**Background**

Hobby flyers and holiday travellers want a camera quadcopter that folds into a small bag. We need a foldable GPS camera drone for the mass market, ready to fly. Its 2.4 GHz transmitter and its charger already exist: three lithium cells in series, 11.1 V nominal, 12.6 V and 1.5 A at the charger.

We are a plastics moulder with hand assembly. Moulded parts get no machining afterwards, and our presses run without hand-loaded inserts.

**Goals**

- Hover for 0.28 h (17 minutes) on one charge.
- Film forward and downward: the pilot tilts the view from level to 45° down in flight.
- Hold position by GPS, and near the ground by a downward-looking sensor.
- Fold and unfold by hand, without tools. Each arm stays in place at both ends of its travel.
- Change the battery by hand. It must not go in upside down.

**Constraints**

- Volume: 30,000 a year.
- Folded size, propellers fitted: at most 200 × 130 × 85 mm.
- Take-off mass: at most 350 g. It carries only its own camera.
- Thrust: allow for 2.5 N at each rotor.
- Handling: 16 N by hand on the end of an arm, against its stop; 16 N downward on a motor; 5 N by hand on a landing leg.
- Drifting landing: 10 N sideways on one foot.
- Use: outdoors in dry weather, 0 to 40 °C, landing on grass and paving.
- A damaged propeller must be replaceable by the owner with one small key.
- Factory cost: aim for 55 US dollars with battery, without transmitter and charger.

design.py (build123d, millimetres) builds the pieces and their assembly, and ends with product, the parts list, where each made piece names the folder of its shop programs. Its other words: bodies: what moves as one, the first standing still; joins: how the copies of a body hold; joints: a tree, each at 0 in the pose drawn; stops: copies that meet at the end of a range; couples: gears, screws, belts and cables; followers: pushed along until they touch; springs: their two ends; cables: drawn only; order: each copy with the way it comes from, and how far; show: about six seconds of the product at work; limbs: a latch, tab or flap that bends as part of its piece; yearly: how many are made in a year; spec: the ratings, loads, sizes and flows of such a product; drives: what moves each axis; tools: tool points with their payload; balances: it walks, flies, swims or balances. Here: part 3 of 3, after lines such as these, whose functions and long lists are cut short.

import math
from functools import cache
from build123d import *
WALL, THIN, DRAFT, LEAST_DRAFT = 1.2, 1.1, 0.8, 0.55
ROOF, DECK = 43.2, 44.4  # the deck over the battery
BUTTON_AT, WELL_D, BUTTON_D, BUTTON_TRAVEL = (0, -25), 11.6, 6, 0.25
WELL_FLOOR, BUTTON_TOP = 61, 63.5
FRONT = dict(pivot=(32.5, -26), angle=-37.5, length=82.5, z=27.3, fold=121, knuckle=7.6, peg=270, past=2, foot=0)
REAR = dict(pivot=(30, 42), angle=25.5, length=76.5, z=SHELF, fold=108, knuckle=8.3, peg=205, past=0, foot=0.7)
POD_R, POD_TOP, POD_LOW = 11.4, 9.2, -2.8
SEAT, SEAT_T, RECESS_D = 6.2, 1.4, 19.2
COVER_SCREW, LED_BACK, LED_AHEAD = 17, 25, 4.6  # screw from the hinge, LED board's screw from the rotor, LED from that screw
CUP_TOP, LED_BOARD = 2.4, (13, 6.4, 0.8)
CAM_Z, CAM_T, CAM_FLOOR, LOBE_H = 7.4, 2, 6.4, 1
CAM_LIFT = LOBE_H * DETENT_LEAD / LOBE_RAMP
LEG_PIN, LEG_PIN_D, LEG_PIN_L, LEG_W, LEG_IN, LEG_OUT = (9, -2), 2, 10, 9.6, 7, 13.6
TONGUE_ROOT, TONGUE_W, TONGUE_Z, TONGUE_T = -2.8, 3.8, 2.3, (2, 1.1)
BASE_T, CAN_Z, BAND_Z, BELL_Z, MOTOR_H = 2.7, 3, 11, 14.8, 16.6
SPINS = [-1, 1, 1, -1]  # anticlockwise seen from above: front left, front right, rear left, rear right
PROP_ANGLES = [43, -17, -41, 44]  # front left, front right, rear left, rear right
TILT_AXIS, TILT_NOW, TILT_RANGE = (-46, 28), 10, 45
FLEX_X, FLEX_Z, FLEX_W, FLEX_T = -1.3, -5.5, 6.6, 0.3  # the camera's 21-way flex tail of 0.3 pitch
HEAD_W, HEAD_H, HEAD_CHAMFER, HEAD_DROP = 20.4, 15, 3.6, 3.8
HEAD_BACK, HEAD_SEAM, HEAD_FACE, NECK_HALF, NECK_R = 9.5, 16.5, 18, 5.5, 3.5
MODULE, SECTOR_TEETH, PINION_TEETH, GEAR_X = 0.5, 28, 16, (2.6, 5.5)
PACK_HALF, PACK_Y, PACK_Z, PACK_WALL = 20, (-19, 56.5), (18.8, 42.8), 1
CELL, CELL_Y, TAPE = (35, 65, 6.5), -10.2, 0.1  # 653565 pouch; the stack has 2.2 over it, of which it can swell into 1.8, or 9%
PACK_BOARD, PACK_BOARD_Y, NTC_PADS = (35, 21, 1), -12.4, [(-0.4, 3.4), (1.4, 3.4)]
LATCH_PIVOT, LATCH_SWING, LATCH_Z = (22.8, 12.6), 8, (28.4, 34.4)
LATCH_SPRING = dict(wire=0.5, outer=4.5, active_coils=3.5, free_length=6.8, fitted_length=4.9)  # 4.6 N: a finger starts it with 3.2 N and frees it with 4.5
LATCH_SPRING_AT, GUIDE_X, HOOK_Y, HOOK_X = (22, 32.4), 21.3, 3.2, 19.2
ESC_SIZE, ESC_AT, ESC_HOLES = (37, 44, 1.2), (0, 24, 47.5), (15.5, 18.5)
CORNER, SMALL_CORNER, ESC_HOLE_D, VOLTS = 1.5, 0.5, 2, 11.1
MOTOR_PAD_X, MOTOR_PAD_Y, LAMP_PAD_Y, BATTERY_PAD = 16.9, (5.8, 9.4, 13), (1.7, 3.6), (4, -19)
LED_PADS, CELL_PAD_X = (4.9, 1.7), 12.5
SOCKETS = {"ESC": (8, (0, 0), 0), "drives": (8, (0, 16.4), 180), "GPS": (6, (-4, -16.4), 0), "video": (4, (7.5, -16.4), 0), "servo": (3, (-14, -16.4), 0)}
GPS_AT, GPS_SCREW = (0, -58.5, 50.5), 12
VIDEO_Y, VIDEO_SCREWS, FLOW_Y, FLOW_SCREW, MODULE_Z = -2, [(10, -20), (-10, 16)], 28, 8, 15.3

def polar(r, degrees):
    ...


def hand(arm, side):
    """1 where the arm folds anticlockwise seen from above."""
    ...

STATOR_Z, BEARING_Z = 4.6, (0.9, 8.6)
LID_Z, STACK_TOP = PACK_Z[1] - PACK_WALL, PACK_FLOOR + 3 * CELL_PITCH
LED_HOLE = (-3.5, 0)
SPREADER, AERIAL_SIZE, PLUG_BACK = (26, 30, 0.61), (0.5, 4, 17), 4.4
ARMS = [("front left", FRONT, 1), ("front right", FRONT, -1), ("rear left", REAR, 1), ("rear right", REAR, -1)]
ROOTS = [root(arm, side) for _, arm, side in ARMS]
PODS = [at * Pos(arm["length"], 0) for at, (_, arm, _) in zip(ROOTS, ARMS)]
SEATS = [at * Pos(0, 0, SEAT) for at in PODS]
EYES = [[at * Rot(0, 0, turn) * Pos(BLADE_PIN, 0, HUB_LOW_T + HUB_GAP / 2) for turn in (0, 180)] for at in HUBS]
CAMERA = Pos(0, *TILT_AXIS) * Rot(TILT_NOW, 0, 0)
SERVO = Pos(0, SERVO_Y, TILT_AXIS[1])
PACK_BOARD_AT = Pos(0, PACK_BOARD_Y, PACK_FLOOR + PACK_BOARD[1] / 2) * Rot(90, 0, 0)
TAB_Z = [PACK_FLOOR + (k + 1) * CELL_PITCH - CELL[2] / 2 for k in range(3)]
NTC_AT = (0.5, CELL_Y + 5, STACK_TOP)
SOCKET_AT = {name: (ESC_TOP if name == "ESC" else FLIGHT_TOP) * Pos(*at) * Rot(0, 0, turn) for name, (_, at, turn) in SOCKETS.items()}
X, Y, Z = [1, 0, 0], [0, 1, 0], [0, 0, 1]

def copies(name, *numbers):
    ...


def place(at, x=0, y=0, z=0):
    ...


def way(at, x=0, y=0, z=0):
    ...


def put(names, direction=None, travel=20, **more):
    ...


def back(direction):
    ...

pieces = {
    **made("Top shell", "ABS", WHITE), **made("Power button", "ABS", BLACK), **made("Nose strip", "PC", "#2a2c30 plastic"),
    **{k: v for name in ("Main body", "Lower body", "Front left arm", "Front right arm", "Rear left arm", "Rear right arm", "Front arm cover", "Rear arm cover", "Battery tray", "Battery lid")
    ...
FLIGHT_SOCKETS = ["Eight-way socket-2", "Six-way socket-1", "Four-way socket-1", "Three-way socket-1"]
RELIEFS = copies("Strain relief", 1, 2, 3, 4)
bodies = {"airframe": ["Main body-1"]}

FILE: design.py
joins = [["Nose strip-1", "Main body-1", "glue"], ["Camera bezel-1", "Camera body-1", "glue"], ["Heat spreader-1", "Video module-1", "glue"],
         ["Battery lid-1", "Battery tray-1", "weld"],
         ["Battery socket-1", "Battery board-1", "solder"], ["Power switch-1", "Flight board-1", "solder"],
         ["Cell-1", "Battery tray-1", "glue"], ["Cell-2", "Cell-1", "glue"], ["Cell-3", "Cell-2", "glue"], ["Cell pad-1", "Cell-3", "glue"],  # double-sided tape
         ["Thermistor-1", "Cell-3", "glue"], ["Tab spacer-1", "Cell-1", "glue"], ["Tab spacer-1", "Battery board-1", "glue"],
         ["Button ring-1", "Top shell-1", "glue"], ["Top shell-1", "Main body-1", "snap"],
         ["Eight-way socket-1", "ESC board-1", "solder"], *[[socket, "Flight board-1", "solder"] for socket in FLIGHT_SOCKETS],
         *[[pin, "Camera body-1", "press"] for pin in copies("Trunnion pin", 1, 2)], *[[bead, "ESC board-1", "glue"] for bead in RELIEFS]]
joints, stops, followers, limbs, springs, drives, arm_groups, propellers = [], [], [], [], [], [], [], []
BLADES = [copies("CW blade", 1, 2), copies("CCW blade", 1, 2), copies("CCW blade", 3, 4), copies("CW blade", 3, 4)]
PLATES = ["Left wedge-1", "Right wedge-1", "Left hinge plate-1", "Right hinge plate-1"]
UPPER_HUBS = ["CW upper hub-1", "Upper hub-1", "Upper hub-2", "CW upper hub-2"]
SPIN = {f"{name} rotor": spin for spin, (name, _, _) in zip(SPINS, ARMS)}
BLADE_SWING = (-95, 95)  # trailing and leading, until the blade meets the hub's block
FOLDED = {f"{name} fold": hand(arm, side) * arm["fold"] for name, arm, side in ARMS}


def stowed(k):
    """Propeller k with its hub across the arm and both blades along it: outward in front, inward behind."""
    name, arm, side = ARMS[k]
    along = arm["angle"] if side > 0 else 180 - arm["angle"]
    return {f"{name} rotor": (along + (90 if arm is FRONT else -90) - PROP_ANGLES[k] + 180) % 360 - 180, f"{name} blade 1": -90, f"{name} blade 2": 90}


for k, (name, arm, side) in enumerate(ARMS):
    n, m, front, two = k + 1, k % 2 + 1, arm is FRONT, (2 * k + 1, 2 * k + 2)
    shell, cover, plate = f"{name.capitalize()} arm-1", f"{'Front' if front else 'Rear'} arm cover-{m}", PLATES[k]
    fixed, spinning = [f"Motor base-{n}", f"Motor stator-{n}", *copies("Motor bearing", *two)], [f"Motor can-{n}", f"Motor bell-{n}", f"Motor clip-{n}"]
    foot = [f"Front leg-{m}", f"Aerial-{m}"] if front else [f"Pod cap-{m}", f"Leg pin-{m}"]
    motor_screws, cover_screws, cap_screws, pins = copies("Motor screw", *range(4 * k + 1, 4 * k + 5)), copies("Cover screw", *two), copies("Cap screw", *two), copies("Blade pin", *two)
    bodies[f"{name} arm"] = [shell, cover, f"LED board-{n}", f"Detent spring-{n}", *fixed, *foot, *motor_screws, *cover_screws, *cap_screws]
    bodies[f"{name} cam"] = [f"Detent cam-{n}"]
    bodies[f"{name} propeller"] = [*spinning, f"Lower hub-{n}", UPPER_HUBS[k], f"Hub screw-{n}", *pins]
    fold, rear = FOLDED[f"{name} fold"], ARMS[k % 2 + 2][0]
    first = {f"{rear} leg": 90, **({f"{rear} fold": FOLDED[f"{rear} fold"], **stowed(k)} if front else {})}
    joints += [{"name": f"{name} fold", "type": "hinge", "on": "airframe", "moves": f"{name} arm", "at": place(ROOTS[k]), "axis": Z, "range": sorted((0, fold)),
                "after": first, "holds_by": [f"Detent cam-{n}", plate]},  # a detent at each end, which about 2 N at the pod overcomes
               {"name": f"{name} detent", "type": "slide", "on": f"{name} arm", "moves": f"{name} cam", "at": place(ROOTS[k], z=CAM_Z), "axis": Z, "range": [CAM_LIFT - LOBE_H, 0]},
               {"name": f"{name} rotor", "type": "hinge", "on": f"{name} arm", "moves": f"{name} propeller", "at": place(SEATS[k], z=CAN_Z), "axis": Z}]
    for b, (blade, eye) in enumerate(zip(BLADES[k], EYES[k]), 1):
        bodies[f"{name} blade {b}"] = [blade]
        joints.append({"name": f"{name} blade {b}", "type": "hinge", "on": f"{name} propeller", "moves": f"{name} blade {b}", "at": place(eye), "axis": Z, "range": sorted(SPIN[f"{name} rotor"] * end for end in BLADE_SWING), "holds_by": "load"})
    stops += [{"joint": f"{name} fold", "at": end, "between": [shell, other]} for end, other in ((0, "Main body-1" if front else plate), (fold, plate))]
    followers.append({"joint": f"{name} detent", "between": [f"Detent cam-{n}", plate], "toward": 1})
    springs.append({"copy": f"Detent spring-{n}", "from": [f"{name} arm", place(ROOTS[k], z=THIN)], "to": [f"{name} cam", place(ROOTS[k], z=CAM_Z)]})
    # 2000 rpm/V gives 4.8 mN m an ampere: 2 A to hover, 3 A steady, 6 A in short bursts. At 17000 rpm the four lift 2.6 times the weight
    drives.append({"joint": f"{name} rotor", "by": [f"Motor stator-{n}", f"Motor can-{n}"], "rated": 0.014, "peak": 0.028, "speed": 102000})
    if front:
        joins.append([f"Aerial-{m}", f"Front leg-{m}", "glue"])
        leg = [put(f"Front leg-{m}"), put(f"Aerial-{m}", Z)]
    else:
        bodies[f"{name} leg"] = [f"Rear leg-{m}"]
        joints.append({"name": f"{name} leg", "type": "hinge", "on": f"{name} arm", "moves": f"{name} leg", "at": place(PODS[k], LEG_PIN[0], 0, LEG_PIN[1]), "axis": way(PODS[k], y=1),
                       "range": [0, 90], "holds_by": [f"Pod cap-{m}", f"Rear leg-{m}"], "lifted": True})
        limbs.append({"name": f"{name} catch", "of": f"Pod cap-{m}", "box": [[TONGUE_ROOT + 0.2, -TONGUE_W / 2 - 0.3, THIN + 0.2], [POD_R, TONGUE_W / 2 + 0.3, SEAT]],
                      "at": place(PODS[k], TONGUE_ROOT + 0.2, 0, TONGUE_Z + TONGUE_T[0] / 2), "axis": way(PODS[k], y=-1), "range": [0, 4]})
        followers.append({"joint": f"{name} catch", "between": [f"{name} catch", f"Rear leg-{m}"], "toward": -1})
        stops += [{"joint": f"{name} leg", "at": 0, "between": [f"Rear leg-{m}", shell]}, {"joint": f"{name} leg", "at": 90, "between": [f"Rear leg-{m}", f"Pod cap-{m}"]}]
        leg = [put(f"Pod cap-{m}"), put(f"Rear leg-{m}", back(Z)), put(f"Leg pin-{m}", way(PODS[k], y=1))]
    arm_groups.append([{"group": f"{name} foot", "steps": leg},
                       {"group": f"{name} arm", "steps": [put(shell), put(fixed + spinning, Z), put(motor_screws, back(Z)), put(f"LED board-{n}", back(Z)), put(cover, back(Z)), put(cover_screws, back(Z)),
                                                          put(f"@{name} foot", back(Z), 30), put(cap_screws, back(Z)), put(f"Detent spring-{n}", Z), put(f"Detent cam-{n}", Z), put(plate, Z)]}])
    propellers += [{"group": f"{name} propeller", "steps": [put(f"Lower hub-{n}"), put(pins, Z), put(BLADES[k], Z), put(UPPER_HUBS[k], Z)]}, put(f"@{name} propeller", Z), put(f"Hub screw-{n}", Z)]

PACK = ["Battery tray-1", "Battery lid-1", *copies("Cell", 1, 2, 3), "Cell pad-1", "Tab spacer-1", "Thermistor-1", "Battery board-1", "Battery socket-1"]
bodies |= {"camera": ["Camera body-1", "Camera bezel-1", "Camera module-1", "Lens gasket-1", *copies("Trunnion pin", 1, 2), *copies("Tilt ring", 1, 2)], "pinion": ["Servo output-1", "Pinion-1", "Pinion screw-1"],
           "battery": PACK, "button": ["Power button-1", "Switch plunger-1"]}
for n, (name, side) in enumerate((("left", 1), ("right", -1)), 1):
    latch = f"{name.capitalize()} latch-1"
    bodies[f"{name} latch"] = [latch]
    joints.append({"name": f"{name} latch", "type": "hinge", "on": "airframe", "moves": f"{name} latch", "at": [side * LATCH_PIVOT[0], LATCH_PIVOT[1], LATCH_Z[0]], "axis": [0, 0, side], "range": [0, LATCH_SWING]})
    stops += [{"joint": f"{name} latch", "at": end, "between": [latch, "Lower body-1"]} for end in (0, LATCH_SWING)]
    springs.append({"copy": f"Latch spring-{n}", "from": ["airframe", [side * GUIDE_X, *LATCH_SPRING_AT]], "to": [f"{name} latch", [side * (GUIDE_X + LATCH_SPRING["fitted_length"]), *LATCH_SPRING_AT]]})
joints += [{"name": "tilt", "type": "hinge", "on": "airframe", "moves": "camera", "at": place(CAMERA), "axis": X, "range": [-TILT_NOW, TILT_RANGE - TILT_NOW]},
           {"name": "servo", "type": "hinge", "on": "airframe", "moves": "pinion", "at": place(SERVO), "axis": X},
           {"name": "battery", "type": "slide", "on": "airframe", "moves": "battery", "at": [0, 0, PACK_Z[0]], "axis": Y, "range": [0, 75], "comes_out": True,
            "after": {"left latch": LATCH_SWING, "right latch": LATCH_SWING}, "holds_by": ["Left latch-1", "Battery tray-1"]},
           {"name": "button", "type": "slide", "on": "airframe", "moves": "button", "at": [*BUTTON_AT, WELL_FLOOR], "axis": back(Z), "range": [0, BUTTON_TRAVEL], "holds_by": ["Switch plunger-1", "Power switch-1"]}]
stops += [{"joint": "battery", "at": 0, "between": ["Battery tray-1", "Lower body-1"]},
          {"joint": "button", "at": 0, "between": ["Power button-1", "Button ring-1"]}, {"joint": "button", "at": BUTTON_TRAVEL, "between": ["Switch plunger-1", "Power switch-1"]}]
drives.append({"joint": "tilt", "by": ["Servo case-1", "Servo output-1"], "rated": 0.012, "peak": 0.03, "speed": 60})

order = [
    put("Main body-1"), put("Nose strip-1", path=[[0, 4, 0], [0, 0, 20]]), put("Battery plug-1", back(Z), 40), put(copies("Plug screw", 1, 2), back(Z), 40),
    *arm_groups[0], put("@front left arm", X, 30), *arm_groups[1], put("@front right arm", back(X), 30), put(copies("Wedge screw", 1, 2), Z, 30), put(copies("Hinge screw", 1, 2), back(Z)),
    {"group": "head", "steps": [put("Camera body-1"), *[put(f"{name}-1", way(CAMERA, y=-1)) for name in ("Camera module", "Lens gasket", "Camera bezel")],
                                put("Tilt ring-1", X), put("Tilt ring-2", back(X))]},
    {"group": "camera", "steps": [put("Camera bracket-1"), put(["Servo case-1", "Servo output-1"], X, 30), put(copies("Servo screw", 1, 2), X, 30), put("Pinion-1", X), put("Pinion screw-1", X),
                                  put("@head", back(Y)), put("Trunnion pin-1", X), put("Trunnion pin-2", back(X))]},
    put("@camera", back(Y), 60), put(copies("Bracket screw", 1, 2), back(Y), 30),
    {"group": "left latch", "steps": [put("Left latch-1"), put("Latch spring-1", back(X))]}, {"group": "right latch", "steps": [put("Right latch-1"), put("Latch spring-2", X)]},
    {"group": "lower body", "steps": [put("Lower body-1"), put("@left latch", Z), put("@right latch", Z), put(["Video module-1", "Flow camera-1"], back(Z)),
                                      put(copies("Module screw", 1, 2, 3, 4), back(Z)), put("Heat spreader-1", back(Z))]},
    put("@lower body", back(Z), 40), put(copies("Body screw", 1, 2, 3, 4), Z), put("Belly cover-1", back(Z)), put(copies("Belly screw", 1, 2, 3, 4), back(Z)),
    {"group": "controllers", "steps": [put("ESC board-1"), put("Eight-way socket-1", Z)]}, put("@controllers", Z), put(copies("ESC screw", 1, 2, 3, 4), Z),
    {"group": "flight board", "steps": [put("Flight board-1"), put(["Power switch-1", "Switch plunger-1"], Z), put(FLIGHT_SOCKETS, Z), put(copies("Damper", 1, 2, 3, 4), Z), put(copies("Damper sleeve", 1, 2, 3, 4), Z)]},
    put("@flight board", Z), put(copies("Damper screw", 1, 2, 3, 4), Z), put("GPS module-1", Z), put(copies("GPS screw", 1, 2), Z),
    *arm_groups[2], put("@rear left arm", Z, 60), put(copies("Plate screw", 1, 3), Z), put("Hinge screw-3", back(Z)),
    *arm_groups[3], put("@rear right arm", Z, 60), put(copies("Plate screw", 2, 4), Z), put("Hinge screw-4", back(Z)), put(RELIEFS, in_place="poured"),
    {"group": "top", "steps": [put("Top shell-1"), put("Button ring-1", back(Z)), put("Power button-1", back(Z))]}, put("@top", Z, 30), put(copies("Nose screw", 1, 2), back(Z)),
    *propellers,
    {"group": "pack board", "steps": [put("Battery board-1"), put("Battery socket-1", back(Y))]},
    # The tabs go through the board's slots and are soldered on the bench; stack and board then go into the tray as one
    {"group": "stack", "steps": [put("Cell-1"), put("Cell-2", Z), put("Cell-3", Z), put("Tab spacer-1", back(Y)), put("@pack board", back(Y)), put("Thermistor-1", Z), put("Cell pad-1", Z)]},
    {"group": "battery", "steps": [put("Battery tray-1"), put("@stack", Z, 30), put("Battery lid-1", Z)]},
    put("@battery", Y, 80),  # its corners swing both latches aside on their ramps
]

# Rails
#   11.1 V, 24 A peak: three cells > 30 A fuse on the battery board > blade socket and plug > two 18 AWG leads > ESC board.
#     No switch lies in this rail, so the pack can't cut out in the air; the flight board reads its voltage, and lands and stops the motors when it is low
#   12.6 V, 1.5 A: charger > the socket's middle blade > the battery board's protector, whose thermistor lies on the top cell
#   11.1 V, 0.5 A: ESC board > eight-way loom > flight board
#   5 V, 2 A: the flight board's step-down converter > servo, GPS, video module, flow camera
#   3.3 V, 0.6 A: its linear regulator > processor, inertial sensor, barometer, receiver
# Each motor: a sensorless gate driver and six 12 A MOSFETs on the ESC board, three 26 AWG wires through its arm, its speed signal in the eight-way loom.
#   All four are wired in the same order; each driver's direction pin is tied to suit SPINS. The board loses 1.1 W in a hover and 1.9 W at the steady rating
# Each arm lamp: 11.1 V through two 30 AWG wires, switched on the ESC board. Servo: three-way loom. GPS and compass: six-way loom. Video module: four-way loom
# Camera and flow camera: a lead each to the video module, whose two aerials stand in the front legs
# There are no brakes or encoders. The button and the transmitter stop the motors, and pulling the battery isolates them
RED, DARK, PALE, SLATE = "#b02018 rubber", "black rubber", "#e0e0dc rubber", "#3c4044 rubber"


def cable(d, finish, points, start=None, end=None):
    """A cable through (body, point) places; it leaves and arrives along start and end."""
    spots = [Vector(*p) for _, p in points]
    legs = [(b - a) / (b - a).length ** 2 for a, b in zip(spots, spots[1:])]
    ways = [Vector(*start) if start else legs[0], *[a + b for a, b in zip(legs, legs[1:])], Vector(*end) if end else legs[-1]]
    return {"d": d, "finish": finish, "through": [[body, [round(v, 2) for v in p], [round(v, 3) for v in w.normalized()]] for (body, _), p, w in zip(points, spots, ways)]}


def on(body, *spots):
    return [(body, p) for p in spots]


def in_arm(k, *spots):
    name, arm, side = ARMS[k]
    return on(f"{name} arm", *[place(ROOTS[k], x, hand(arm, side) * y, z) for x, y, z in spots])


def to_hinge(k, lane, z):
    """Along the channel beside the inner boss, and round the spring barrel at height z."""
    return in_arm(k, (30, *lane), (COVER_SCREW, *lane), (8, 2.2, max(z + 0.3, 1.7)), *[(*polar(5.95, angle), z) for angle in (45, 78, 111, 144)])


def to_pad(k, row, z, pad_y):
    """From the knuckle to a pad at the ESC board's edge; row keeps the wires side by side."""
    _, arm, side = ARMS[k]
    low, top = arm["z"] + z, ESC_AT[2] + ESC_SIZE[2]
    if arm is FRONT:
        x, high, y = 20.8 + 0.6 * row, 49.4 + 0.7 * row, ESC_AT[1] - pad_y
        spots = [(25, -23.6, low), (x, -23, low + 3.6), (x, -22.4, 44.5), (x, -16, high), (x, -9, high + 0.5), (x, y - 14, high + 1), (x - 0.4, y - 8, high + 1), (MOTOR_PAD_X + 1, y - 2.6, top + 3.4), (MOTOR_PAD_X, y, top)]
    else:
        y = ESC_AT[1] + pad_y
        spots = [(23.6, 41.4, low), (20.2, 43.4, low + 1), (16.4 - 0.4 * row, 42.8, top + 3.6 + 0.6 * row), (14.6 - 0.5 * row, (42 + y) / 2, top + 6.4), (MOTOR_PAD_X - 0.9, y, top + 3.6), (MOTOR_PAD_X, y, top)]
    return on("airframe", *[(side * x, y, z) for x, y, z in spots])


def plug_end(name):
    return place(SOCKET_AT[name], 0, -PLUG_BACK, 1.5)


def loom(name, spots, start, end, supply=(RED, DARK)):
    """The cores from one of the flight board's plugs, side by side through (point, step from core to core) places; the first two are the supply, red for plus."""
    ways = SOCKETS[name][0]
    return [cable(0.5, (*supply, PALE)[min(k, 2)], on("airframe", *[Vector(at) + Vector(step) * (k - (ways - 1) / 2) for at, step in [(plug_end(name), X), *spots]]), start, end) for k in range(ways)]


cables = []
for k, (name, arm, side) in enumerate(ARMS):
    end = arm["length"]
    for row in range(3):
        y, lane, z = row - 1, (2.8, 4 + 0.85 * row), 1.5 + 0.85 * row
        motor = in_arm(k, (end - 6.2, y, SEAT + STATOR_Z - 1), (end - 6.7, y, SEAT - 0.4), (end - 10.5, y, 3.4), (end - 15, y + 1, lane[1] + 0.2), (end - 20, 2.6, lane[1] + 0.1), (end - LED_BACK, *lane))
        cables.append(cable(0.8, DARK, motor + to_hinge(k, lane, z) + to_pad(k, row, z, MOTOR_PAD_Y[::-1][row]), back(Z), back(Z)))
    for row, finish in enumerate((SLATE, DARK)):  # plus, then the switched return; the LED board lies face down, the same way round in every arm
        x, y, lane, z = end - LED_BACK - LED_HOLE[0] + LED_PADS[0], hand(arm, side) * LED_PADS[1] * (2 * row - 1), (2, 5 + 0.7 * row), 3.95 + 0.6 * row
        lamp = in_arm(k, (x, y, CUP_TOP + LED_BOARD[2]), (x - 2.4, y * 0.8 + 0.2, lane[1] + 0.3), (end - LED_BACK + 2, *lane), (end - LED_BACK, *lane))
        cables.append(cable(0.55, finish, lamp + to_hinge(k, lane, z) + to_pad(k, 3 + row, z, LAMP_PAD_Y[::-1][row]), Z, back(Z)))
    if arm is FRONT:
        leg = in_arm(k, (end + 7.9, 0, -4.3), (end + 6.9, 0, -0.6), (end + 3.5, 0, 1.2), (end - 9, -1.2, 2.2), (end - 14, -2.6, 4), (end - LED_BACK, -2.6, 4))
        belly = [(24.6, -23.8, 28), (19, -26, 24.5), (13, -32, 20.4), (7.4, -35.5, 19), (5, -32.5, 15.6), (5, -23, MODULE_Z - 1.6)]
        cables.append(cable(0.7, SLATE, leg + to_hinge(k, (2.4, 3), 0.7) + on("airframe", *[(side * x, y, z) for x, y, z in belly]), Z, Y))
for side, finish in ((1, RED), (-1, DARK)):
    x, y = side * BATTERY_PAD[0], ESC_AT[1] + BATTERY_PAD[1]
    cables.append(cable(1.8, finish, on("airframe", (x, -23.5, ROOF), (x, -16, 50.5), (x, -3, 51.6), (x, y, ESC_AT[2] + ESC_SIZE[2] + 0.5)), Z))
    for z in TAB_Z:
        cables.append(cable(1.2, "steel", on("battery", (side * CELL_PAD_X, CELL_Y + 0.2, z), (side * CELL_PAD_X, PACK_BOARD_Y, z))))
for x, y in NTC_PADS:
    top = STACK_TOP + 0.3
    cables.append(cable(0.3, RED, on("battery", (x, NTC_AT[1] - 2.5, top), (x, CELL_Y, top), (x, CELL_Y - 1, top - 1.5), (x, CELL_Y - 1, top - 4.5), place(PACK_BOARD_AT, x, y)), back(Y), back(Y)))
cables += [
    *loom("drives", [(plug_end("ESC"), X)], Y, Y),
    *loom("GPS", [((0, GPS_AT[1] + 10, GPS_AT[2] - 1.5), X)], back(Y), back(Y)),
    *loom("video", [(at, (0.55, 0, 0)) for at in ((7.8, -44, 51), (8.8, -40.5, 38), (8.8, -39, 26), (4.6, -37.6, 19), (2.2, -32, MODULE_Z - 0.8), (2.2, -23, MODULE_Z - 1.6))], back(Y), Y),
    *loom("servo", [((-14.6, -43.6, 51), (0.6, 0, 0)), ((-17, -37, 40), (0.6, 0, 0)), ((-17.6, -29, 32.5), (0.4, -0.4, 0)), ((-13, -26.5, TILT_AXIS[1]), (0, -0.6, 0))], back(Y), X, (DARK, RED)),
    # The camera's flex runs under the neck and round its barrel; the flow camera's lead has many cores, and is drawn as one
    cable(FLEX_T, DARK, on("camera", *[place(CAMERA, FLEX_X, y, z) for y, z in ((1 - HEAD_BACK, FLEX_Z), (-4, -4.6), (0, -4.1))])
          + on("airframe", *[(FLEX_X, y, z) for y, z in ((-42, 24.6), (-39.6, 22.6), (-38.4, 19), (-32, MODULE_Z - 0.8), (-23, MODULE_Z - 1.6))]), way(CAMERA, y=1), Y),
    cable(0.6, DARK, on("airframe", (0, VIDEO_Y + 21, MODULE_Z - 0.4), (0, FLOW_Y - 5, MODULE_Z - 0.4))),
]

TURNS = 4 * 360

product = {
    "name": "Folding GPS camera quadcopter",
    "yearly": 30000,
    "pieces": pieces, "bodies": bodies, "joins": joins, "joints": joints, "stops": stops, "followers": followers, "limbs": limbs, "springs": springs, "drives": drives, "cables": cables, "order": order,
    "couples": [{"follows": "servo", "drive": "tilt", "ratio": -SECTOR_TEETH / PINION_TEETH, "between": ["Pinion-1", "Camera body-1"]}],
    "tools": [{"on": "Camera module-1", "at": place(CAMERA, 0, -HEAD_FACE - 2.3, -HEAD_DROP), "payload_kg": 0}],
    "balances": True,
    "show": [{"move": {"button": BUTTON_TRAVEL}, "seconds": 0.2}, {"light": True, "seconds": 0.2},
             {"move": {"button": 0, "tilt": TILT_RANGE - TILT_NOW, **{j: s * TURNS for j, s in SPIN.items()}}, "seconds": 1.6, "steady": True},
             {"move": {"tilt": -TILT_NOW, **{j: s * 2 * TURNS for j, s in SPIN.items()}}, "seconds": 1.6, "steady": True},
             {"move": {"rear left leg": 90, "rear right leg": 90, **{j: v + SPIN.get(j, 0) * 2 * TURNS for k in range(4) for j, v in stowed(k).items()}}, "seconds": 0.8},
             {"move": {j: v for j, v in FOLDED.items() if "rear" in j}, "seconds": 1},
             {"move": {j: v for j, v in FOLDED.items() if "front" in j}, "seconds": 1}],
    "spec": {"grams": 310,
             "size": [None, None, 77], "volts": VOLTS, "watts": 53, "run_hours": 0.28,
             # A drifting landing on a rear and on a front foot, a hand on each kind of arm and on a leg, a knock on a pod, and full thrust
             "loads": [{"on": "Rear leg-1", "newtons": 10, "way": way(PODS[2], y=1), "at": place(PODS[2], LEG_PIN[0], 0, 1 - REAR["z"])},
                       {"on": "Front leg-1", "newtons": 10, "way": way(PODS[0], x=-1), "at": place(PODS[0], 7, 0, 1 - FRONT["z"])},
                       {"joint": "front left fold", "newtons": 16}, {"joint": "rear left fold", "newtons": 16}, {"joint": "rear left leg", "newtons": 5},
                       *[{"on": f"Motor base-{n}", "newtons": force, "way": direction} for n in (1, 3) for force, direction in ((16, back(Z)), (2.5, Z))]]},
}
